We've taken on a curved car lamp housing, about 40,000 a year for six years, and I need you to design the fixed half of its injection mould. We build one mould this year. The housing has four lobes and one long bowed side, 275 x 370 mm and up to 60 deep, with a 2.5 mm wall. It has undercuts up to 8 mm deep at both ends and at two places on the other long side. A shot is 350 cm3, with melt at 230 to 260 °C and 35 MPa in the cavity. I want a cycle under 70 s and 250,000 shots from the tool.

It runs in our 4,700 kN press. The tie bars are 570 mm apart, and your half may take 150 mm between platen and parting face. The platen has a 125 H7 centring bore, 15 deep, and clamps up to 40 mm thick. The nozzle is R15 with a 4 mm hole, reaches 20 mm past the platen face and pushes with 50 kN. Water is 4 bar, tested at 10, and our hose couplings take size 13 nipples. The core half will be drawn to match yours. It ejects the part, carries anything that moves and uses our 50 mm g6 pillars. Nobody must be able to close the halves the wrong way round.

Keep your half under 300 kg for the turning bench. The closed mould will hang at about 7 kN, so allow for lifting that as well as your half alone. Aim for €25,000 for this half. We're a small toolroom with two toolmakers. Our quench tank takes nothing over 150 mm, and our longest drill reaches 600 mm.

**Design reasoning**

## What the press and the melt do to this half

- **Opening force.** The housing's full rectangle at 35 MPa gives 275 x 370 x 35 = 3,560 kN. Wedges that lock the side-forming steel add less than 300 kN, so 4,700 kN holds the mould shut.
- **Nozzle.** It pushes 50 kN into the half. Melt pushes back on whatever insert feeds the cavity.
- **Lifting.** There are two cases: this half alone, and the closed mould at 7 kN.
- **Heat.** I estimate about 2.5 kW for the whole mould at a 60 s cycle.

## One block, narrow at the back

| Question | Chosen | Alternative | Why it loses |
|---|---|---|---|
| Cavity steel | one solid block | hard insert in a frame | a 275 x 370 insert is too big for the quench tank, and a frame adds fitting and sealed water joints |
| Clamping | slots in the block's back edges, plate narrower than the block | plate with 25 mm ledges outside the block | 510 + 50 = 560 wide leaves 5 mm a side between the tie bars |
| Thickness | 96 block + 36 plate = 132 | use the full 150 | 18 x 510 x 650 mm more steel is 47 kg and uses up the 300 kg |
| Feed | cold sprue straight into the middle | heated nozzle | it would shorten the cycle, but needs heaters and a controller that the price should not carry |
| Cooling | straight channels with baffled wells | straight channels only | their crowns lie up to 75 mm below the cavity's rim |

The block is 510 x 650 x 96. The cavity is 60 deep at most, which leaves 36 of steel: 15 above a 10 mm channel, the channel, and 11 behind it.

## Closing, centring and locking the slides

The undercuts need slides. They ride in the core half, where springs draw them back 12 mm: 8 for the undercut and 4 to spare. This half only pushes them home and locks them. Each pocket is 36 deep with a heel at 25°. Above the 3 mm blend at its foot, the heel covers 16 mm of travel.

The large slides load the block most. Melt over the whole nose gives 173 x 34.5 x 35 = 209 kN. The wall behind is 50 thick at the rim. As a beam held at both ends of the 176 mm pocket, and ignoring the floor's support, it sees 209,000 x 176 / 12 / (36 x 50² / 6) = about 200 MPa. Pre-hardened P20 yields at around 800. Fatigue at the pocket's 6 mm corners, where the stress peaks at every shot, is still to be worked out.

Four hardened bushes take the 50 mm pillars. One sits 2 mm nearer the middle. Pillar play is at most 0.05 mm, so reversed halves will not close. Corner recesses, 12 deep with 15° sides, then do the final centring.

About 1,350 cm² of flat parting face remains, so full clamp force bears on it at about 35 MPa.

## Getting melt in and air out

The sprue bush ends in the saddle where the ribs cross, 44 below the parting face. Its bore widens from 4.5 to 8.4 mm over 75 mm, so the cold sprue pulls out with the part. On its 20 mm tip the melt pushes back with 314 mm² x 35 MPa = 11 kN. The locating ring clamps the bush's head against this: its four M6 screws see 11,000 / (4 x 20.1 mm²) = 137 MPa, and class 8.8 yields at 640.

Air leaves round the slides and through five vents in the bowed wall, each 20 wide and 0.03 deep. Filling in 2.5 s moves 140 cm³/s. Through the vents' 3 mm² alone that is 47 m/s. They are cut at try-out, where their depth can be tuned.

## Water behind the walls

Eight channels, 42 to 45 apart, run up from the lower end. Each is 525 long, within the drill's reach. One cross drilling joins their tops, and three stop plugs part it into four U circuits.

Seven long baffles send water up wells behind the walls, to about 26 below the parting face at their drilled points. Four short ones serve the cross rib. The channel beside the sprue lies 8 higher, under the long rib.

The nipples sit in a bay in the lower end. They stay 2.5 inside the end face and clear of the clamps.

## Lifting

An M24 eye stands over the centre of mass and lifts this half alone. It is rated at 1,800 kg in straight pull, seven times the half's mass. Its collar stands 21 clear of the block, so it must never be pulled sideways. Two M20 threads in each end take hoist rings or a lifting bridge. If the closed mould hangs on one of them, it sees 7,000 N / 245 mm² = 29 MPa, against 640 for a class 8.8 screw.

## How one of each gets made

| Piece | Material | Process | What it asks of the shape |
|---|---|---|---|
| Cavity block | tool steel P20 | roughed, stress-relieved, gun-drilled, ground, finished on five axes | cavity and guide bores in one set-up; corners a ball cutter reaches |
| Guide bush, 4 | 16MnCr5 | turned, case-hardened, ground | grinding relief at the collar |
| Clamping plate | steel C45 | milled, ground, bored | ring seat and sprue hole in one set-up |
| Locating ring | steel C45 | turned, drilled | rim and seating face in one chucking |
| Sprue bush | tool steel H13 | turned, hardened, taper spark-eroded and polished, ground | taper opens towards the cavity |

P20 comes pre-hardened, so the big block never needs the quench tank. The bushes are small enough for it.

Bought parts are the eye and its lock nut, nipples and copper rings, baffles, plugs, dowels and screws. With one mould to build, none of these is worth making.

## Putting it together

1. Screw the plate to the bare block, align it to the sprue bore, and ream both dowel holes through the pair. Take it off and clean both.
2. Fit the eye, stop plugs, channel plugs, baffles, copper rings and nipples. Test the water at 10 bar.
3. Tap in the guide bushes from behind. Add the plate, its dowels and its six M16 screws.
4. Drive in the sprue bush and screw the ring over its head.

## Check against the brief

| Target | Verdict |
|---|---|
| Pass 570 mm tie bars | met: 510 |
| 150 mm from platen to parting face | met: 132 |
| Under 300 kg | met: 253 kg |
| 125 H7 bore, 15 deep | met: ring 124.93, standing 8 proud |
| Clamps up to 40 thick | met: openings 45 high |
| Nozzle R15, 4 mm hole, 20 mm reach | met: R16 seat, 4.5 inlet, seat bottom 13 past the platen face |
| Nozzle force 50 kN | met: about 35 MPa under the bush's head; with the mould open, 50,000 / (6 x 157 mm²) = 53 MPa in the six M16 screws; the block yields at around 800, the screws at 640 or more |
| 4,700 kN holds the mould shut | met: under 3,900 kN needed |
| Undercuts up to 8 mm | met on this side: heels cover 16 of travel for a 12 stroke |
| No reversed closing | met: one guide offset by 2 |
| Lift this half, and 7 kN closed | met on this side: 1,800 kg eye; 29 MPa on one M20. The lifting bridge is not part of this half and must also bolt to the core half |
| Size 13 nipples | met |
| 10 bar water test | to be tested |
| Cycle under 70 s | to be tested: estimate 60 s, of which the sprue needs about 50 to freeze |
| 250,000 shots | not shown: fatigue at the slide pockets' corners must be worked out before release, and heel wear measured from try-out on |
| €25,000 | not costed: one pre-hardened block, a cold sprue and bought fittings serve it, but steel, bought parts and machining hours must be priced before release |

**Trade-offs I accept**

- The slides bear directly on P20, with no wear plates. The heels need grease and regular inspection.
- The core half must keep its slides within 16 mm of travel.
- Rib crests run warmest, as the water stays over 20 mm below them.
- Only 5 mm of steel parts the sprue bush from the nearest channel.
- The short baffles can be reached only with the plate off.
- Block and plate are a matched pair.

Standing on end, the half tips at about 10°, so off the press it must hang or lie down. Someone will stand it up all the same, and that need is missed: before release the half needs a wide floor cradle to hold it upright. The crane lowers it in and lifts it out by the eye, with nothing to unbolt beneath it. It stays on the floor when the half goes into the press, so it needs a drawing of its own. Still to be worked out are its footprint, the height and strength of its sides, and where they can bear without marking the parting face or touching the nipples. The model doesn't have this cradle.

design.py (build123d, millimetres) builds the pieces and their assembly, and ends with product, the parts list, where each made piece names the folder of its shop programs. Its other words: bodies: what moves as one, the first standing still; joins: how the copies of a body hold; order: each copy with the way it comes from, and how far; stands: false if it is held, hung or bolted down; mounted: what a wall, door or bench holds; part_of: the larger machine; yearly: how many are made in a year; spec: the ratings, loads, sizes and flows of such a product; tolerances: datums, sizes and fits that matter, by piece.

FILE: design.py
"""Fixed (cavity) half of an injection mould for a curved lamp housing.

The plates are drawn lying down: X across, Y along, the parting face at Z = 0. The assembly stands them on end.
"""
from math import radians, sqrt, tan

from build123d import *


# Cavity block
WIDTH, LENGTH, THICK = 510, 650, 96
EDGE_BREAK, DATUM_CHAMFER = 1.5, 15
DEBURR = 0.5  # on the other edges that a hand meets; the rims of the cavity, the slides' noses and the vents stay sharp
RECESS_X, RECESS_Y, RECESS_R, RECESS_DEPTH, RECESS_DRAFT = 155, 228, 36, 12, 15
SEAT_SIZE, SEAT_R, SEAT_DEPTH, SEAT_DRAFT, SEAT_X, SEAT_Y = 23, 4.5, 8, 5, (-42, 60), 300
BLEND = 3  # foot of the walls in recesses, seats and slide pockets
SLOT_FROM, SLOT_TO, SLOT_HIGH = 21, 243, 33  # clamp slots in the back edges
SLOT_X, SLOT_R = 205, 9

# Air vents along the long wall: a short ground land, then a relief to the edge, cut at try-out
VENT_Y, VENT_LONG, VENT_WIDE, VENT_DEPTH = (-150, -75, 0, 75, 150), 150, 20, 0.03
VENT_LAND, VENT_RELIEF, VENT_R = 2, 0.5, 3

# Cavity: outlines of the upper half as (x, y, corner radius); the lower half is its mirror image
CAVITY_DEPTH, CAVITY_DRAFT, CAVITY_BLEND = 55, 15, 14
BOW, BOW_CORNER = [(-118, -187), (-138, 0), (-118, 187)], 28  # the long curved wall, whole
RIM = [(-55, 185, 60), (-5, 163, 40), (45, 166, 80), (137, 155, 32), (137, 78, 90), (110, 0, 30)]
RIBS = [(-165, 50, 8), (-108, 11, 36), (-20, 11, 28), (-20, 138, 36), (-58, 200, 8),  # round the trough
        (60, 200, 8), (2, 132, 36), (2, 11, 26), (92, 11, 36), (160, 44, 8)]  # round the bowl
RIB_DEPTH, RIB_ROUND, RIB_BLEND = 38, 5, 10
PANS = [[(-100, 48, 22), (-39, 48, 22), (-39, 139, 22), (-94, 139, 22)],  # in the trough's floor
        [(19, 48, 14), (76, 48, 14), (96, 92, 24), (90, 134, 16), (19, 134, 14)]]  # in the bowl's floor
PAN_DEPTH, PAN_DRAFT, STEP_BLEND, STEP_ROUND = 60, 45, 6, 3
SADDLE, SADDLE_DEPTH = [(-32, 32, 16), (58, 32, 16)], 44  # where the ribs cross
GROOVE_X, GROOVE_Y, GROOVE_R, GROOVE_LONG, GROOVE_DEPTH = -9, (52, 79, 119), 7, 50, 43  # across the long rib

# Slide pockets: (width, nose, shoulder, heel), the last three measured outwards from the middle
# The heels close the core half's slides, which springs draw back 12 to their stops; a heel picks up 16 at most
END_SLIDE, END_SLIDE_X = (176, 135, 213, 275), 24
SIDE_SLIDE, SIDE_SLIDE_Y = (92, 90, 165, 218), 79
SLIDE_DEPTH, SLIDE_STEP, SLIDE_DRAFT, HEEL_ANGLE, SLIDE_R = 36, 1.5, 2, 25, 6

# Guide bushes for 50 g6 pillars
GUIDE_X, GUIDE_Y = 213, 283
GUIDE_OFFSET = 2  # at the datum corner, so that the halves close one way only
GUIDES = [(GUIDE_X - GUIDE_OFFSET, GUIDE_Y), (-GUIDE_X, GUIDE_Y), (-GUIDE_X, -GUIDE_Y), (GUIDE_X, -GUIDE_Y)]
BUSH_BORE, BUSH_SEAT, BUSH_MOUTH, BUSH_LONG = 50, 66, 5, THICK - RECESS_DEPTH - 0.5
BUSH_D, BUSH_GROUND = BUSH_SEAT + 0.01, BUSH_BORE + 0.015  # a light H7/k6 fit, as the collar holds it; the bore is H7
COLLAR_D, COLLAR_HIGH, COLLAR_SEAT = 71, 8, 72
END_PLAY = 0.1  # behind the collars, so that the plate always seats
RELIEF_R, CHAMFER = 1, 1  # grinding relief and edges of the turned pieces

# Lifting eye: a DIN 580 ring on a long shank; its collar stands clear, so it lifts only this half, upright, over its centre of mass
EYE_THREAD, EYE_PITCH, EYE_RISE, EYE_Z = 24, 3, 21, -70
EYE_COLLAR, EYE_RIM, EYE_NECK, EYE_BLEND, EYE_INNER = 50, 5, 36, 8, 50
EYE_OUTER = 90
EYE_SHANK, EYE_CORE, EYE_TAPPED, EYE_DRILLED = 60, 21, 48, 57
NUT_FLATS, NUT_HIGH, NUT_CHAMFER = 36, 12, 2.2  # ISO 4035 lock nut, which keeps the ring square to the block

# Two M20 in each end take swivel hoist rings, to lift the half flat and turn it over
# The closed mould hangs level from a lifting bridge on the upper pair; safety straps go on the lower pair and the left side
HOIST, HOIST_X, HOIST_Z, HOIST_CORE, HOIST_TAPPED, HOIST_DRILLED = 20, 125, -32, 17.5, 32, 40
STRAP_Z = -25
M12, M12_CORE, M12_TAPPED, M12_DRILLED = 12, 10.2, 22, 28  # for the strap, and for the plate's eye bolts

# Clamping plate: its ledges are stepped down, so that clamps 40 thick enter the slots
PLATE_WIDE, PLATE_THICK, LEDGE = 460, 36, 24
BACK = -THICK - PLATE_THICK
PILLAR_CLEAR, PILLAR_RELIEF = 54, (72, 21)  # backs each collar, and lets air and dirt out at the side
JACKS = [(x, y) for x in (-130, 130) for y in (-260, 260)]  # tapped through, for eye bolts or jacking screws
PLATE_EYE_X = 100  # two more in the top edge
SCREWS = [(x, y) for x in (-180, 180) for y in (-190, 0, 190)]
SCREW, SCREW_LONG, SCREW_HEAD, SCREW_KEY, SCREW_CLEAR, SCREW_SINK = 16, 45, 24, 14, 17.5, (26, 17)
SCREW_CORE, SCREW_TAPPED, SCREW_DRILLED = 14, 32, 38
DOWELS = [(-180, 100), (180, -145)]  # unequal, so that the plate fits one way only; they go in and come out through it
DOWEL, DOWEL_LONG, DOWEL_HOLE = 16, 50, 26  # drilled and reamed through plate and block together, with the screws tight
DOWEL_D, DOWEL_FLAT, PULL_THREAD = DOWEL + 0.015, 0.15, (8, 12)  # ISO 8735, m6 in H7: air leaves the blind hole along the flat

# Locating ring: mould ring 125 f8 for the platen's 125 H7 bore
RING_SEAT, RING_D, RING_THICK, RING_SUNK = 125, 124.93, 18, 10
RING_BORE, RING_LAND, RING_MOUTH = 36, 4, 64
RING_CIRCLE, RING_COUNT = 95, 4
RING_HOLES = [(place.position.X, place.position.Y) for place in PolarLocations(RING_CIRCLE / 2, RING_COUNT, 45)]
RING_SCREW, RING_SCREW_LONG, RING_HEAD, RING_KEY, RING_CLEAR, RING_SINK = 6, 20, 10, 5, 6.6, (11, 6.5)
RING_CORE, RING_TAPPED, RING_DRILLED = 5, 12, 16

# Sprue bush for an R15 nozzle with a 4 mm hole; it gates directly and is round all over, so it needs no pin
SPRUE_SEAT, SPRUE_LONG, SPRUE_INLET, SPRUE_TAPER = 20, THICK - SADDLE_DEPTH, 4.5, 3
SPRUE_D = SPRUE_SEAT + 0.015  # a light H7/m6 fit, which is melt-tight and can be driven out
HEAD_D, HEAD_SEAT, HEAD_HIGH = 50, 51, PLATE_THICK - RING_SUNK  # ground flush with the ring's seat, so that the ring clamps it
NOZZLE_R, NOZZLE_DEEP = 16, 3

# Water: eight channels, paired into four U circuits; the one beside the sprue lies higher, under the long rib
WATER_D, WATER_Z, RIB_WATER_Z = 10, -80, -72
CHANNEL_X = (-154, -110, -65, -20, 25, 68, 110, 152)
CHANNELS = [(x, RIB_WATER_Z if x == CHANNEL_X[3] else WATER_Z) for x in CHANNEL_X]
CIRCUITS = list(zip(CHANNELS[::2], CHANNELS[1::2]))
LINK_Y, LINK_Z = 225, (WATER_Z + RIB_WATER_Z) / 2  # one drilling joins their tops, and stop plugs part it
STOP_X = [(a + b) / 2 for a, b in zip(CHANNEL_X[1::2], CHANNEL_X[2::2])]
STOP_D, STOP_LONG, STOP_KEY = WATER_D + 0.04, 12, 3  # as expanded; they slide in loose, on a long key
BAY_X, BAY_Y, BAY_HIGH = 174, -295, 38  # shelters the G1/4 ports in the lower end, clear of the clamps; all circuits drain there
CHANNEL_LONG = LINK_Y - BAY_Y + WATER_D / 2
PORT, PIPE_PITCH, PORT_CORE, PORT_TAPPED, PORT_DRILLED = 13.16, 1.337, 11.8, 13, 18
NIPPLE_THREAD, NIPPLE_HEX, NIPPLE_HEX_HIGH, NIPPLE_D, NIPPLE_LONG, NIPPLE_BORE = 10, 17, 7, 13.5, 26, 9
SEAL_BORE, SEAL_D, SEAL_THICK = 13.5, 17, 1.5  # copper ring under each nipple's hexagon
PLUG_CORE, PLUG_LONG, PLUG_KEY, PLUG_SUNK = 11.5, 9, 6, 2  # R1/4 in Rp1/4; the plugs' and baffles' taper is left out

# Baffles: a blade on an R3/8 plug turns its channel up a well, behind the cavity's walls or under the cross rib
WALL_WELLS = [(CHANNEL_X[0], y) for y in (-135, -45, 45, 135)] + [(CHANNEL_X[1], y) for y in (-205, 205)] + [(CHANNEL_X[7], 0)]
RIB_WELLS = [(CHANNEL_X[k], 0) for k in (1, 2, 5, 6)]
WELL_D, WALL_WELL_DEEP, RIB_WELL_DEEP = 15, 66, 32
BAFFLE, BAFFLE_TAPPED, BAFFLE_PLUG, BAFFLE_KEY = 16.66, 12, 10, 8
BLADE_WIDE, BLADE_THICK, WALL_BLADE, RIB_BLADE = 14.8, 1.5, 48, 17
BAFFLE_CLEAR, BAFFLE_RECESS = 20, 5  # in the plate, as a taper plug may stop proud: through, but blind near the ring

DRILL_POINT = 118
UP = (Align.CENTER, Align.CENTER, Align.MIN)
DOWN = (Align.CENTER, Align.CENTER, Align.MAX)

# Mouths of the holes in the block's sides: (places, the way in)
INLETS = ([(x, BAY_Y, z) for x, z in CHANNELS], (0, 1, 0))
LINK_ENDS = [([(side * SLOT_X, LINK_Y, LINK_Z)], (-side, 0, 0)) for side in (-1, 1)]
PORTS = [(INLETS, PORT_CORE)] + [(end, PLUG_CORE) for end in LINK_ENDS]
EYE_HOLE = ([(0, LENGTH / 2, EYE_Z)], (0, -1, 0))
HOIST_HOLES = [([(x, side * LENGTH / 2, HOIST_Z) for x in (-HOIST_X, HOIST_X)], (0, -side, 0)) for side in (1, -1)]
STRAP_HOLE = ([(-WIDTH / 2, 0, STRAP_Z)], (1, 0, 0))
PLATE_EYES = ([(x, LENGTH / 2, PLATE_THICK / 2) for x in (-PLATE_EYE_X, PLATE_EYE_X)], (0, -1, 0))
WELLS = [(WALL_WELLS, WALL_WELL_DEEP), (RIB_WELLS, RIB_WELL_DEEP)]


def from_behind(points, z=-THICK):
    return [(x, y, z) for x, y in points], (0, 0, 1)


def mouths(places, way):
    return [Plane(place, z_dir=way).location for place in places]


def box_corners(x0, y0, x1, y1, radius):
    return [(x0, y0, radius), (x1, y0, radius), (x1, y1, radius), (x0, y1, radius)]


def land_end(y):
    """Where a vent's land ends: the long wall is a parabola."""
    _, (middle, _), (end, reach) = BOW
    return middle + (end - middle) * (y / reach) ** 2 - VENT_LAND


QUARTERS = [(sx, sy) for sx in (1, -1) for sy in (1, -1)]
SLOTS = [box_corners(sx * SLOT_X, sy * SLOT_FROM, sx * (WIDTH / 2 + 2 * SLOT_R), sy * SLOT_TO, SLOT_R) for sx, sy in QUARTERS]
BAY = box_corners(-BAY_X, BAY_Y, BAY_X, -LENGTH / 2 - 2 * SLOT_R, SLOT_R)
NOTCHES = [(slot, SLOT_HIGH) for slot in SLOTS] + [(BAY, BAY_HIGH)]
RELIEFS = [[(land_end(low), low, VENT_R), (land_end(high), high, VENT_R), (-WIDTH / 2 - 2 * VENT_R, high, VENT_R), (-WIDTH / 2 - 2 * VENT_R, low, VENT_R)]
           for low, high in ((y - VENT_WIDE / 2, y + VENT_WIDE / 2) for y in VENT_Y)]


def both_halves(corners):
    return corners + [(x, -y, radius) for x, y, radius in corners[::-1] if y]


def outline(corners, curve=None, curve_corner=0):
    """A polygon with round corners; a curve through some points may close it."""
    points = [corner[:2] for corner in corners]
    with BuildSketch() as sketch:
        with BuildLine():
            if curve:
                Spline(*curve)
                Polyline(curve[-1], *points, curve[0])
                corners = corners + [(*curve[0], curve_corner), (*curve[-1], curve_corner)]
            else:
                Polyline(*points, close=True)
        make_face()
        for x, y, radius in corners:
            fillet(sketch.vertices().sort_by_distance((x, y, 0))[0], radius)
    return sketch.sketch


def hollow(shape, top, floor, draft, blend):
    """The room of a pocket with drafted walls and a blended floor; top and floor are depths."""
    with BuildPart() as room:
        extrude(Pos(Z=-top) * shape, amount=floor - top, dir=(0, 0, -1), taper=draft)
        fillet(room.faces().sort_by(Axis.Z)[0].edges(), blend)
    return room.part


def holes(places, way, *steps, point=True, sunk=0):
    """Stepped holes: each step is (diameter, depth), and the last one ends in the drill's point; sunk is the mouth's chamfer."""
    with BuildPart() as hole:
        if sunk:
            Cone(steps[0][0] / 2 + sunk, steps[0][0] / 2, sunk, align=UP)
        for diameter, depth in steps:
            Cylinder(diameter / 2, depth, align=UP)
        if point:
            with Locations((0, 0, depth)):
                Cone(diameter / 2, 0, diameter / 2 / tan(radians(DRILL_POINT / 2)), align=UP)
    return [mouth * hole.part for mouth in mouths(places, way)]


def slide_pocket(width, nose, shoulder, heel):
    """The room for a slide that draws back along +Y: a nose, and a wider body that the sloping heel locks."""
    with BuildPart() as room:
        for near, far, inset, lean in ((shoulder, heel, 0, HEEL_ANGLE), (nose, shoulder + 3 * SLIDE_R, SLIDE_STEP, SLIDE_DRAFT)):
            depth = SLIDE_DEPTH - inset
            side, end = depth * tan(radians(SLIDE_DRAFT)), depth * tan(radians(lean))
            with BuildPart() as step:
                with BuildSketch(Plane((0, (near + far) / 2, 0))):
                    Rectangle(width - 2 * inset, far - near)
                with BuildSketch(Plane((0, (near + side + far - end) / 2, -depth))):
                    Rectangle(width - 2 * inset - 2 * side, far - near - side - end)
                loft(ruled=True)
                fillet(step.edges().group_by(Axis.Z)[1], SLIDE_R)
                fillet(step.faces().sort_by(Axis.Z)[0].edges(), BLEND)
    return room.part


def cavity():
    """The room of the moulding: a bowed pocket that a cross of ribs parts into two troughs and two bowls."""
    pans = [hollow(outline(pan), CAVITY_DEPTH - 1, PAN_DEPTH, PAN_DRAFT, STEP_BLEND) for pan in PANS]
    with BuildPart() as ribs:
        extrude(Pos(Z=-RIB_DEPTH) * outline(both_halves(RIBS)), amount=PAN_DEPTH - RIB_DEPTH, dir=(0, 0, -1), taper=-CAVITY_DRAFT)
        fillet(ribs.faces().sort_by(Axis.Z)[-1].edges(), RIB_ROUND)
    with BuildPart() as room:
        add(hollow(outline(both_halves(RIM), BOW, BOW_CORNER), 0, CAVITY_DEPTH, CAVITY_DRAFT, CAVITY_BLEND))
        add(ribs.part, mode=Mode.SUBTRACT)
        fillet(room.edges(Select.NEW), RIB_BLEND)
        add(pans + [pan.mirror(Plane.XZ) for pan in pans])
        fillet(room.edges(Select.NEW), STEP_ROUND)
        add(hollow(outline(both_halves(SADDLE)), RIB_DEPTH - STEP_BLEND, SADDLE_DEPTH, CAVITY_DRAFT, STEP_BLEND))
        fillet(room.edges(Select.NEW), STEP_ROUND)
        with Locations([(GROOVE_X, side * y, GROOVE_R - GROOVE_DEPTH) for y in GROOVE_Y for side in (1, -1)]):
            Cylinder(GROOVE_R, GROOVE_LONG, rotation=(0, 90, 0))
        fillet(room.edges(Select.NEW), STEP_ROUND)
    return room.part


def forms():
    """The cavity with the four slide pockets that open into it."""
    with BuildPart() as room:
        add(cavity())
        with Locations(Location((END_SLIDE_X, 0)), Location((END_SLIDE_X, 0), 180)):
            add(slide_pocket(*END_SLIDE))
        with Locations([Location((0, side * SIDE_SLIDE_Y), -90) for side in (1, -1)]):
            add(slide_pocket(*SIDE_SLIDE))
    return room.part


def recesses():
    """The rooms of the tapered corner recesses, which run out past both edges."""
    far_x, far_y = WIDTH / 2 + RECESS_R + BLEND, LENGTH / 2 + RECESS_R + BLEND
    return [hollow(outline(box_corners(sx * RECESS_X, sy * RECESS_Y, sx * far_x, sy * far_y, RECESS_R)), 0, RECESS_DEPTH, RECESS_DRAFT, BLEND)
            for sx, sy in QUARTERS]


def seats():
    """The rooms of the small seats, two beyond each end slide."""
    half = SEAT_SIZE / 2
    seat = hollow(outline(box_corners(-half, -half, half, half, SEAT_R)), 0, SEAT_DEPTH, SEAT_DRAFT, BLEND)
    return [Pos(x, side * SEAT_Y) * seat for x in SEAT_X for side in (1, -1)]


def clear_of_melt(edge):
    """An edge within the parting face that lies behind the slides' shoulders, so that it shuts nothing off."""
    x, y, _ = edge.center()
    within = abs(x) < WIDTH / 2 - 2 * EDGE_BREAK and abs(y) < LENGTH / 2 - 2 * EDGE_BREAK
    return within and (x > SIDE_SLIDE[2] or abs(y) > END_SLIDE[2])


def make_cavity_block():
    with BuildPart() as block:
        Box(WIDTH, LENGTH, THICK, align=DOWN)
        uprights = block.edges().filter_by(Axis.Z).sort_by_distance((WIDTH, LENGTH, 0))
        chamfer(uprights[0], DATUM_CHAMFER)
        chamfer(uprights[1:], EDGE_BREAK)
        # Tapered corner recesses, and the broken edges round the parting face and the back
        add(recesses(), mode=Mode.SUBTRACT)
        sides = block.faces().filter_by(lambda face: face.bounding_box().size.Z > THICK / 2)
        chamfer(sides.edges().filter_by_position(Axis.Z, -RECESS_DEPTH - 1, 1), EDGE_BREAK)
        chamfer(block.faces().sort_by(Axis.Z)[0].edges(), EDGE_BREAK)
        # Cavity, slide pockets, seats and vents
        add([forms(), *seats()], mode=Mode.SUBTRACT)
        chamfer(block.faces().sort_by(Axis.Z)[-1].edges().filter_by(clear_of_melt), DEBURR)
        with Locations([((VENT_LONG - WIDTH) / 2, y) for y in VENT_Y]):
            Box(VENT_LONG, VENT_WIDE, VENT_DEPTH, align=DOWN, mode=Mode.SUBTRACT)
        for relief in RELIEFS:
            extrude(outline(relief), amount=VENT_RELIEF, dir=(0, 0, -1), mode=Mode.SUBTRACT)
        # Clamp slots, and the bay for the water ports, with their edges broken
        for notch, high in NOTCHES:
            extrude(Pos(Z=high - THICK) * outline(notch), amount=THICK, dir=(0, 0, -1), mode=Mode.SUBTRACT)
            chamfer(block.edges(Select.NEW), DEBURR)
        # Seats of the bushes, and fastening holes
        add(holes(*from_behind(GUIDES), (COLLAR_SEAT, COLLAR_HIGH + END_PLAY), (BUSH_SEAT, THICK), point=False), mode=Mode.SUBTRACT)
        chamfer(block.edges(Select.NEW).group_by(Axis.Z)[-1], DEBURR)
        with Locations(mouths(*from_behind([(0, 0)]))):
            Cylinder(SPRUE_SEAT / 2, THICK, align=UP, mode=Mode.SUBTRACT)
            Cone(SPRUE_SEAT / 2 + CHAMFER, SPRUE_SEAT / 2, CHAMFER, align=UP, mode=Mode.SUBTRACT)
        add(holes(*from_behind(DOWELS), (DOWEL, DOWEL_HOLE), point=False), mode=Mode.SUBTRACT)
        add(holes(*from_behind(SCREWS), (SCREW, SCREW_TAPPED), (SCREW_CORE, SCREW_DRILLED)), mode=Mode.SUBTRACT)
        # Threads for lifting and strapping
        add(holes(*EYE_HOLE, (EYE_THREAD, EYE_TAPPED), (EYE_CORE, EYE_DRILLED), sunk=DEBURR), mode=Mode.SUBTRACT)
        for pair in HOIST_HOLES:
            add(holes(*pair, (HOIST, HOIST_TAPPED), (HOIST_CORE, HOIST_DRILLED), sunk=DEBURR), mode=Mode.SUBTRACT)
        add(holes(*STRAP_HOLE, (M12, M12_TAPPED), (M12_CORE, M12_DRILLED), sunk=DEBURR), mode=Mode.SUBTRACT)
        # Water channels, their link, ports and baffle wells
        add(holes(*INLETS, (WATER_D, CHANNEL_LONG)), mode=Mode.SUBTRACT)
        add(holes(*LINK_ENDS[0], (WATER_D, 2 * SLOT_X), point=False), mode=Mode.SUBTRACT)
        for ports, core in PORTS:
            add(holes(*ports, (PORT, PORT_TAPPED), (core, PORT_DRILLED)), mode=Mode.SUBTRACT)
        for wells, depth in WELLS:
            add(holes(*from_behind(wells), (BAFFLE, BAFFLE_TAPPED), (WELL_D, depth)), mode=Mode.SUBTRACT)
    return block.part


def make_clamping_plate():
    """Z = 0 is the face on the platen."""
    with BuildPart() as chamfered:
        Box(PLATE_WIDE, LENGTH, PLATE_THICK, align=UP)
        chamfer(chamfered.edges().filter_by(Axis.Z), EDGE_BREAK)
        chamfer(chamfered.edges().filter_by(Plane.XY), EDGE_BREAK)
    with BuildPart() as plate:
        Box(PLATE_WIDE, LENGTH, PLATE_THICK, align=UP)
        # Room behind the guide bushes, with round lips where it opens at the sides; then the broken edges
        add(holes(*from_behind(GUIDES, 0), PILLAR_RELIEF, (PILLAR_CLEAR, PLATE_THICK), point=False), mode=Mode.SUBTRACT)
        fillet(plate.edges(Select.NEW).filter_by(Axis.Z), EDGE_BREAK)
        add(chamfered.part, mode=Mode.INTERSECT)
        *_, clear, relief = plate.edges().filter_by(GeomType.CIRCLE).group_by(SortBy.RADIUS)
        chamfer(clear + relief.group_by(Axis.Z)[0], DEBURR)
        # Steps that face the block's clamp slots and bay
        for notch, _ in NOTCHES:
            extrude(Pos(Z=LEDGE) * outline(notch), amount=PLATE_THICK, dir=(0, 0, 1), mode=Mode.SUBTRACT)
            chamfer(plate.edges(Select.NEW), DEBURR)
        # Seats of the ring and the sprue bush, and room behind the baffles
        add(holes(*from_behind([(0, 0)], 0), (RING_SEAT, RING_SUNK), (HEAD_SEAT, PLATE_THICK), point=False, sunk=DEBURR), mode=Mode.SUBTRACT)
        add(holes(*from_behind(WALL_WELLS, 0), (BAFFLE_CLEAR, PLATE_THICK), point=False, sunk=DEBURR), mode=Mode.SUBTRACT)
        with Locations([(x, y, PLATE_THICK) for x, y in RIB_WELLS]):
            Cylinder(BAFFLE_CLEAR / 2, BAFFLE_RECESS, align=DOWN, mode=Mode.SUBTRACT)
        # Fastening and lifting holes
        add(holes(*from_behind(SCREWS, 0), SCREW_SINK, (SCREW_CLEAR, PLATE_THICK), point=False, sunk=DEBURR), mode=Mode.SUBTRACT)
        add(holes(*from_behind(DOWELS, 0), (DOWEL, PLATE_THICK), point=False, sunk=DEBURR), mode=Mode.SUBTRACT)
        add(holes(*from_behind(RING_HOLES, RING_SUNK), (RING_SCREW, RING_TAPPED), (RING_CORE, RING_DRILLED)), mode=Mode.SUBTRACT)
        add(holes(*from_behind(JACKS, 0), (M12, PLATE_THICK), point=False, sunk=DEBURR), mode=Mode.SUBTRACT)
        add(holes(*PLATE_EYES, (M12, M12_TAPPED), (M12_CORE, M12_DRILLED), sunk=DEBURR), mode=Mode.SUBTRACT)
    return plate.part


def make_guide_bush():
    """Z = 0 is the back of the collar."""
    with BuildPart() as bush:
        Cylinder(COLLAR_D / 2, COLLAR_HIGH, align=UP)
        Cylinder(BUSH_D / 2, BUSH_LONG, align=UP)
        with Locations((0, 0, COLLAR_HIGH + RELIEF_R)):
            Torus(BUSH_D / 2, RELIEF_R, mode=Mode.SUBTRACT)
        Hole(BUSH_GROUND / 2)
        chamfer(bush.faces().sort_by(Axis.Z)[0].edges(), CHAMFER)
        mouth, rim = bush.faces().sort_by(Axis.Z)[-1].edges().sort_by(SortBy.RADIUS)
        fillet(mouth, BUSH_MOUTH)
        chamfer(rim, CHAMFER)
    return bush.part


def make_locating_ring():
    """Z = 0 bears on the sprue bush and the clamping plate."""
    with BuildPart() as ring:
        with BuildSketch(Plane.XZ) as section:
            Polygon((RING_BORE / 2, 0), (RING_D / 2, 0), (RING_D / 2, RING_THICK), (RING_MOUTH / 2, RING_THICK), (RING_BORE / 2, RING_LAND), align=None)
            chamfer(section.vertices().group_by(Axis.X)[-1], CHAMFER)
            chamfer(section.vertices().sort_by_distance((0, 0, 0))[0], DEBURR)
        revolve(axis=Axis.Z)
        with Locations([(x, y, RING_THICK) for x, y in RING_HOLES]):
            CounterBoreHole(RING_CLEAR / 2, RING_SINK[0] / 2, RING_SINK[1])
        chamfer(ring.edges(Select.LAST).group_by(Axis.Z)[-1], DEBURR)
    return ring.part


def make_sprue_bush():
    """Z = 0 is the underside of the head; the sprue widens towards the cavity, at -Z."""
    throat = HEAD_HIGH - NOZZLE_DEEP
    outlet = SPRUE_INLET / 2 + (throat + SPRUE_LONG) * tan(radians(SPRUE_TAPER / 2))
    with BuildPart() as bush:
        Cylinder(HEAD_D / 2, HEAD_HIGH, align=UP)
        chamfer(bush.edges().filter_by(GeomType.CIRCLE), CHAMFER)
        Cylinder(SPRUE_D / 2, SPRUE_LONG, align=DOWN)
        with Locations((0, 0, -RELIEF_R)):
            Torus(SPRUE_D / 2, RELIEF_R, mode=Mode.SUBTRACT)
        with Locations((0, 0, throat + NOZZLE_R)):
            Sphere(NOZZLE_R, mode=Mode.SUBTRACT)
        with BuildSketch(Plane.XZ):
            Polygon((0, -SPRUE_LONG), (outlet, -SPRUE_LONG), (SPRUE_INLET / 2, throat), (SPRUE_INLET / 2, HEAD_HIGH), (0, HEAD_HIGH), align=None)
        revolve(axis=Axis.Z, mode=Mode.SUBTRACT)
    return bush.part


def make_lifting_eye():
    """Z = 0 is the underside of the collar."""
    wire = (EYE_OUTER - EYE_INNER) / 4
    high = 2 * wire - CHAMFER
    with BuildPart() as eye:
        with BuildSketch(Plane.XZ) as collar:
            Polygon((0, 0), (EYE_COLLAR / 2, 0), (EYE_COLLAR / 2, EYE_RIM), (EYE_NECK / 2, high), (0, high), align=None)
            fillet(collar.vertices().sort_by_distance((EYE_NECK / 2, high, 0))[0], EYE_BLEND)
        revolve(axis=Axis.Z)
        with Locations((0, 0, EYE_OUTER / 2 + CHAMFER)):
            Torus(EYE_OUTER / 2 - wire, wire, rotation=(90, 0, 90))
        Cylinder(EYE_THREAD / 2, EYE_SHANK, align=DOWN)
        chamfer(eye.faces().sort_by(Axis.Z)[0].edges(), EDGE_BREAK)
    return eye.part


def make_plug(diameter=PORT, length=PLUG_LONG, key=PLUG_KEY):
    """Z = 0 is the face with the socket; the thread points to +Z."""
    with BuildPart() as plug:
        Cylinder(diameter / 2, length, align=UP)
        with BuildSketch():
            RegularPolygon(key / 2, 6, major_radius=False)
        extrude(amount=0.6 * length, mode=Mode.SUBTRACT)
    return plug.part


def make_baffle(blade):
    with BuildPart() as baffle:
        add(make_plug(BAFFLE, BAFFLE_PLUG, BAFFLE_KEY))
        with Locations((0, 0, BAFFLE_PLUG)):
            Box(BLADE_WIDE, BLADE_THICK, blade, align=UP)
    return baffle.part


def make_nipple():
    """Z = 0 is the shoulder; the thread points to +Z."""
    with BuildPart() as nipple:
        Cylinder(NIPPLE_D / 2, NIPPLE_LONG, align=DOWN)
        chamfer(nipple.faces().sort_by(Axis.Z)[0].edges(), CHAMFER)
        with Locations((0, 0, -0.6 * NIPPLE_LONG)):
            Torus(NIPPLE_D / 2 + 1, 2, mode=Mode.SUBTRACT)  # for the coupling's locking balls
        with BuildSketch():
            RegularPolygon(NIPPLE_HEX / 2, 6, major_radius=False)
        extrude(amount=-NIPPLE_HEX_HIGH)
        Cylinder(PORT / 2, NIPPLE_THREAD, align=UP)
        Hole(NIPPLE_BORE / 2)
    return nipple.part


def make_sealing_ring():
    with BuildPart() as ring:
        Cylinder(SEAL_D / 2, SEAL_THICK, align=DOWN)
        Hole(SEAL_BORE / 2)
    return ring.part


def make_cap_screw(diameter, length, head, key):
    with BuildPart() as screw:
        Cylinder(head / 2, diameter, align=UP)
        chamfer(screw.faces().sort_by(Axis.Z)[-1].edges(), diameter / 10)
        Cylinder(diameter / 2, length, align=DOWN)
        with BuildSketch(Plane.XY.offset(diameter)):
            RegularPolygon(key / 2, 6, major_radius=False)
        extrude(amount=-0.55 * diameter, mode=Mode.SUBTRACT)
    return screw.part


def make_dowel():
    """Z = 0 is the end with the pull thread."""
    with BuildPart() as dowel:
        Cylinder(DOWEL_D / 2, DOWEL_LONG, align=UP)
        chamfer(dowel.edges().filter_by(GeomType.CIRCLE), DOWEL / 10)
        split(bisect_by=Plane.YZ.offset(DOWEL / 2 - DOWEL_FLAT), keep=Keep.BOTTOM)
        add(holes(*from_behind([(0, 0)], 0), PULL_THREAD), mode=Mode.SUBTRACT)
    return dowel.part


def make_lock_nut():
    with BuildPart() as nut:
        Cylinder(NUT_FLATS / sqrt(3), NUT_HIGH, align=UP)
        chamfer(nut.edges().filter_by(GeomType.CIRCLE), NUT_CHAMFER)
        with BuildSketch():
            RegularPolygon(NUT_FLATS / 2, 6, major_radius=False)
            Circle(EYE_THREAD / 2, mode=Mode.SUBTRACT)
        extrude(amount=NUT_HIGH, mode=Mode.INTERSECT)
    return nut.part


STAND = Location((0, 0, LENGTH / 2), (90, 0, 0))  # on end, the parting face towards -y

if __name__ == "__main__":
    bush, plug, stop, nipple = make_guide_bush(), make_plug(), make_plug(STOP_D, STOP_LONG, STOP_KEY), make_nipple()
    wall_baffle, rib_baffle = make_baffle(WALL_BLADE), make_baffle(RIB_BLADE)
    screw = make_cap_screw(SCREW, SCREW_LONG, SCREW_HEAD, SCREW_KEY)
    ring_screw = make_cap_screw(RING_SCREW, RING_SCREW_LONG, RING_HEAD, RING_KEY)
    seal, dowel, turned_over = make_sealing_ring(), make_dowel(), Rot(X=180)
    plugged = [mouth for end in LINK_ENDS for mouth in mouths(*end)]
    ring_face = BACK + RING_SUNK
    assembly = Compound(children=[
        STAND * make_cavity_block(),  # Cavity block-1
        *[STAND * Pos(x, y, END_PLAY - THICK) * bush for x, y in GUIDES],  # Guide bush
        Pos(0, -EYE_Z, LENGTH + EYE_RISE) * make_lifting_eye(),  # Lifting eye-1
        Pos(0, -EYE_Z, LENGTH) * make_lock_nut(),  # Lock nut-1
        *[STAND * mouth * seal for mouth in mouths(*INLETS)],  # Sealing ring
        *[STAND * mouth * Pos(Z=-SEAL_THICK) * nipple for mouth in mouths(*INLETS)],  # Water nipple
        *[STAND * mouth * Pos(Z=PLUG_SUNK) * plug for mouth in plugged],  # Channel plug
        *[STAND * Location((x - STOP_LONG / 2, LINK_Y, LINK_Z), (0, 90, 0)) * stop for x in STOP_X],  # Stop plug
        *[STAND * Pos(x, y, -THICK) * wall_baffle for x, y in WALL_WELLS],  # Baffle
        *[STAND * Pos(x, y, -THICK) * rib_baffle for x, y in RIB_WELLS],  # Rib baffle
        *[STAND * Pos(x, y, DOWEL_HOLE - 1 - DOWEL_LONG - THICK) * dowel for x, y in DOWELS],  # Dowel
        STAND * Pos(Z=BACK) * make_clamping_plate(),  # Clamping plate-1
        *[STAND * Pos(x, y, BACK + SCREW_SINK[1]) * turned_over * screw for x, y in SCREWS],  # Plate screw
        STAND * Pos(Z=-THICK) * turned_over * make_sprue_bush(),  # Sprue bush-1
        STAND * Pos(Z=ring_face) * turned_over * make_locating_ring(),  # Locating ring-1
        *[STAND * Pos(x, y, ring_face - RING_THICK + RING_SINK[1]) * turned_over * ring_screw for x, y in RING_HOLES],  # Ring screw
    ])


def copies(name, count):
    return [f"{name}-{number + 1}" for number in range(count)]


def pipe_thread(diameter, length):
    return [{"male": True, "d": diameter, "pitch": PIPE_PITCH, "from": [0, 0, 0], "to": [0, 0, length]}]


def water_port(x, z):
    return [x, -z, LENGTH / 2 + BAY_Y - NIPPLE_LONG + 2]


BEHIND = [0, 1, 0]
product = {
    "name": "Mould cavity half",
    "yearly": 1,
    "part_of": "injection mould in its press",
    "stands": False,
    "mounted": ["Clamping plate-1"],  # clamped by its ledges; the platen also backs its whole face and centres the ring
    "pieces": {
        "Cavity block": {"folder": "cavity_block", "material": "tool steel P20", "finish": "steel",
                         "threads": [{"male": False, "d": EYE_THREAD, "pitch": EYE_PITCH,
                                      "from": [0, LENGTH / 2, EYE_Z], "to": [0, LENGTH / 2 - EYE_TAPPED, EYE_Z]}]},
        "Guide bush": {"folder": "guide_bush", "material": "case-hardening steel 16MnCr5", "finish": "steel"},
        "Clamping plate": {"folder": "clamping_plate", "material": "steel C45", "finish": "steel"},
        "Locating ring": {"folder": "locating_ring", "material": "steel C45", "finish": "steel"},
        "Sprue bush": {"folder": "sprue_bush", "material": "tool steel H13", "finish": "steel"},
        "Lifting eye": {"bought": "long-shank eye bolt M24 x 60, ring to DIN 580, 1800 kg in straight pull", "material": "steel", "finish": "zinc steel", "grams": 950,
                        "threads": [{"male": True, "d": EYE_THREAD, "pitch": EYE_PITCH, "from": [0, 0, 0], "to": [0, 0, -EYE_SHANK]}]},
        "Lock nut": {"bought": f"ISO4035 M{EYE_THREAD}"},
        "Water nipple": {"bought": "mould cooling nipple 13, G1/4, 15 bar", "material": "brass", "finish": "brass", "grams": 28,
                         "threads": pipe_thread(PORT, NIPPLE_THREAD)},
        "Sealing ring": {"bought": "copper sealing ring DIN 7603 A 13.5 x 17 x 1.5", "material": "copper", "finish": "copper", "grams": 1},
        "Channel plug": {"bought": "socket taper plug R1/4 with thread sealant", "material": "brass", "finish": "brass", "grams": 9,
                         "threads": pipe_thread(PORT, PLUG_LONG)},
        "Baffle": {"bought": "mould cooling baffle R3/8, blade cut to length, with thread sealant", "material": "brass", "finish": "brass", "grams": 24,
                   "threads": pipe_thread(BAFFLE, BAFFLE_PLUG)},
        "Rib baffle": {"bought": "mould cooling baffle R3/8, blade cut short, with thread sealant", "material": "brass", "finish": "brass", "grams": 18,
                       "threads": pipe_thread(BAFFLE, BAFFLE_PLUG)},
        "Stop plug": {"bought": f"expanding stop plug for a {WATER_D} cooling bore, 15 bar", "material": "brass", "finish": "brass", "grams": 7},
        "Dowel": {"bought": f"pull dowel ISO 8735 {DOWEL} x {DOWEL_LONG} with air flat", "material": "steel", "finish": "steel", "grams": 73,
                  "threads": [{"male": False, "d": PULL_THREAD[0], "pitch": 1.25, "from": [0, 0, 0], "to": [0, 0, PULL_THREAD[1]]}]},
        "Plate screw": {"bought": f"ISO4762 M{SCREW}x{SCREW_LONG}"},
        "Ring screw": {"bought": f"ISO4762 M{RING_SCREW}x{RING_SCREW_LONG}"},
    },
    "bodies": {"half": ["Cavity block-1"]},
    "joins": [[copy, "Cavity block-1", "press"] for copy in copies("Guide bush", 4) + copies("Dowel", 2) + copies("Stop plug", 3) + ["Sprue bush-1"]]
             + [[copy, "Clamping plate-1", "press"] for copy in copies("Dowel", 2)],
    "tolerances": {"together": [["Cavity block", "Clamping plate"]]},  # the two dowel holes
    "order": [  # threaded pieces are turned in along their moves, the cap screws with threadlocker
        {"put": ["Cavity block-1"]},
        {"group": "eye", "steps": [{"put": ["Lifting eye-1"]}, {"put": ["Lock nut-1"], "from": [0, 0, -1], "travel": 50}]},
        {"put": ["@eye"], "from": [0, 0, 1], "travel": 50},
        *[{"put": [copy], "from": [-1, 0, 0], "travel": WIDTH} for copy in reversed(copies("Stop plug", 3))],
        {"put": ["Channel plug-1"], "from": [-1, 0, 0], "travel": 70},
        {"put": ["Channel plug-2"], "from": [1, 0, 0], "travel": 70},
        {"put": copies("Baffle", len(WALL_WELLS)) + copies("Rib baffle", len(RIB_WELLS)), "from": BEHIND, "travel": 65},
        {"put": copies("Sealing ring", len(CHANNELS)), "from": [0, 0, -1], "travel": 45},
        {"put": copies("Water nipple", len(CHANNELS)), "from": [0, 0, -1], "travel": 45},
        {"put": copies("Guide bush", 4), "from": BEHIND, "travel": 90},
        {"put": ["Clamping plate-1"], "from": BEHIND, "travel": 35},
        {"put": copies("Dowel", 2), "from": BEHIND, "travel": 70},
        {"put": copies("Plate screw", 6), "from": BEHIND, "travel": 70},
        {"put": ["Sprue bush-1"], "from": BEHIND, "travel": 95},
        {"put": ["Locating ring-1"], "from": BEHIND, "travel": 20},
        {"put": copies("Ring screw", 4), "from": BEHIND, "travel": 30},
    ],
    "spec": {
        "size": [WIDTH, RING_THICK - RING_SUNK - BACK, None],
        "grams": 253000,
        "mates": [["Locating ring-1", "mould ring 125", [0, -BACK, LENGTH / 2], BEHIND]],
        "loads": [{"on": "Lifting eye-1", "newtons": 7000, "way": [0, 0, 1]},  # proof load: nearly three times this half's weight
                  {"on": "Cavity block-1", "newtons": 7000, "way": [0, 0, 1], "at": [HOIST_X, -HOIST_Z, LENGTH]},  # the closed mould on its bridge, all on one screw
                  {"on": "Sprue bush-1", "newtons": 50000, "way": [0, -1, 0]},  # the nozzle's contact force
                  {"on": "Sprue bush-1", "newtons": 11000, "way": BEHIND},  # 35 MPa of melt on its tip
                  {"on": "Cavity block-1", "newtons": 4700000, "way": BEHIND}],  # the press's clamp force, spread over the parting face
        "flows": [{"of": "water", "bar": 10, "in": water_port(*inlet), "out": water_port(*outlet), "bore": 6} for inlet, outlet in CIRCUITS],
    },
}
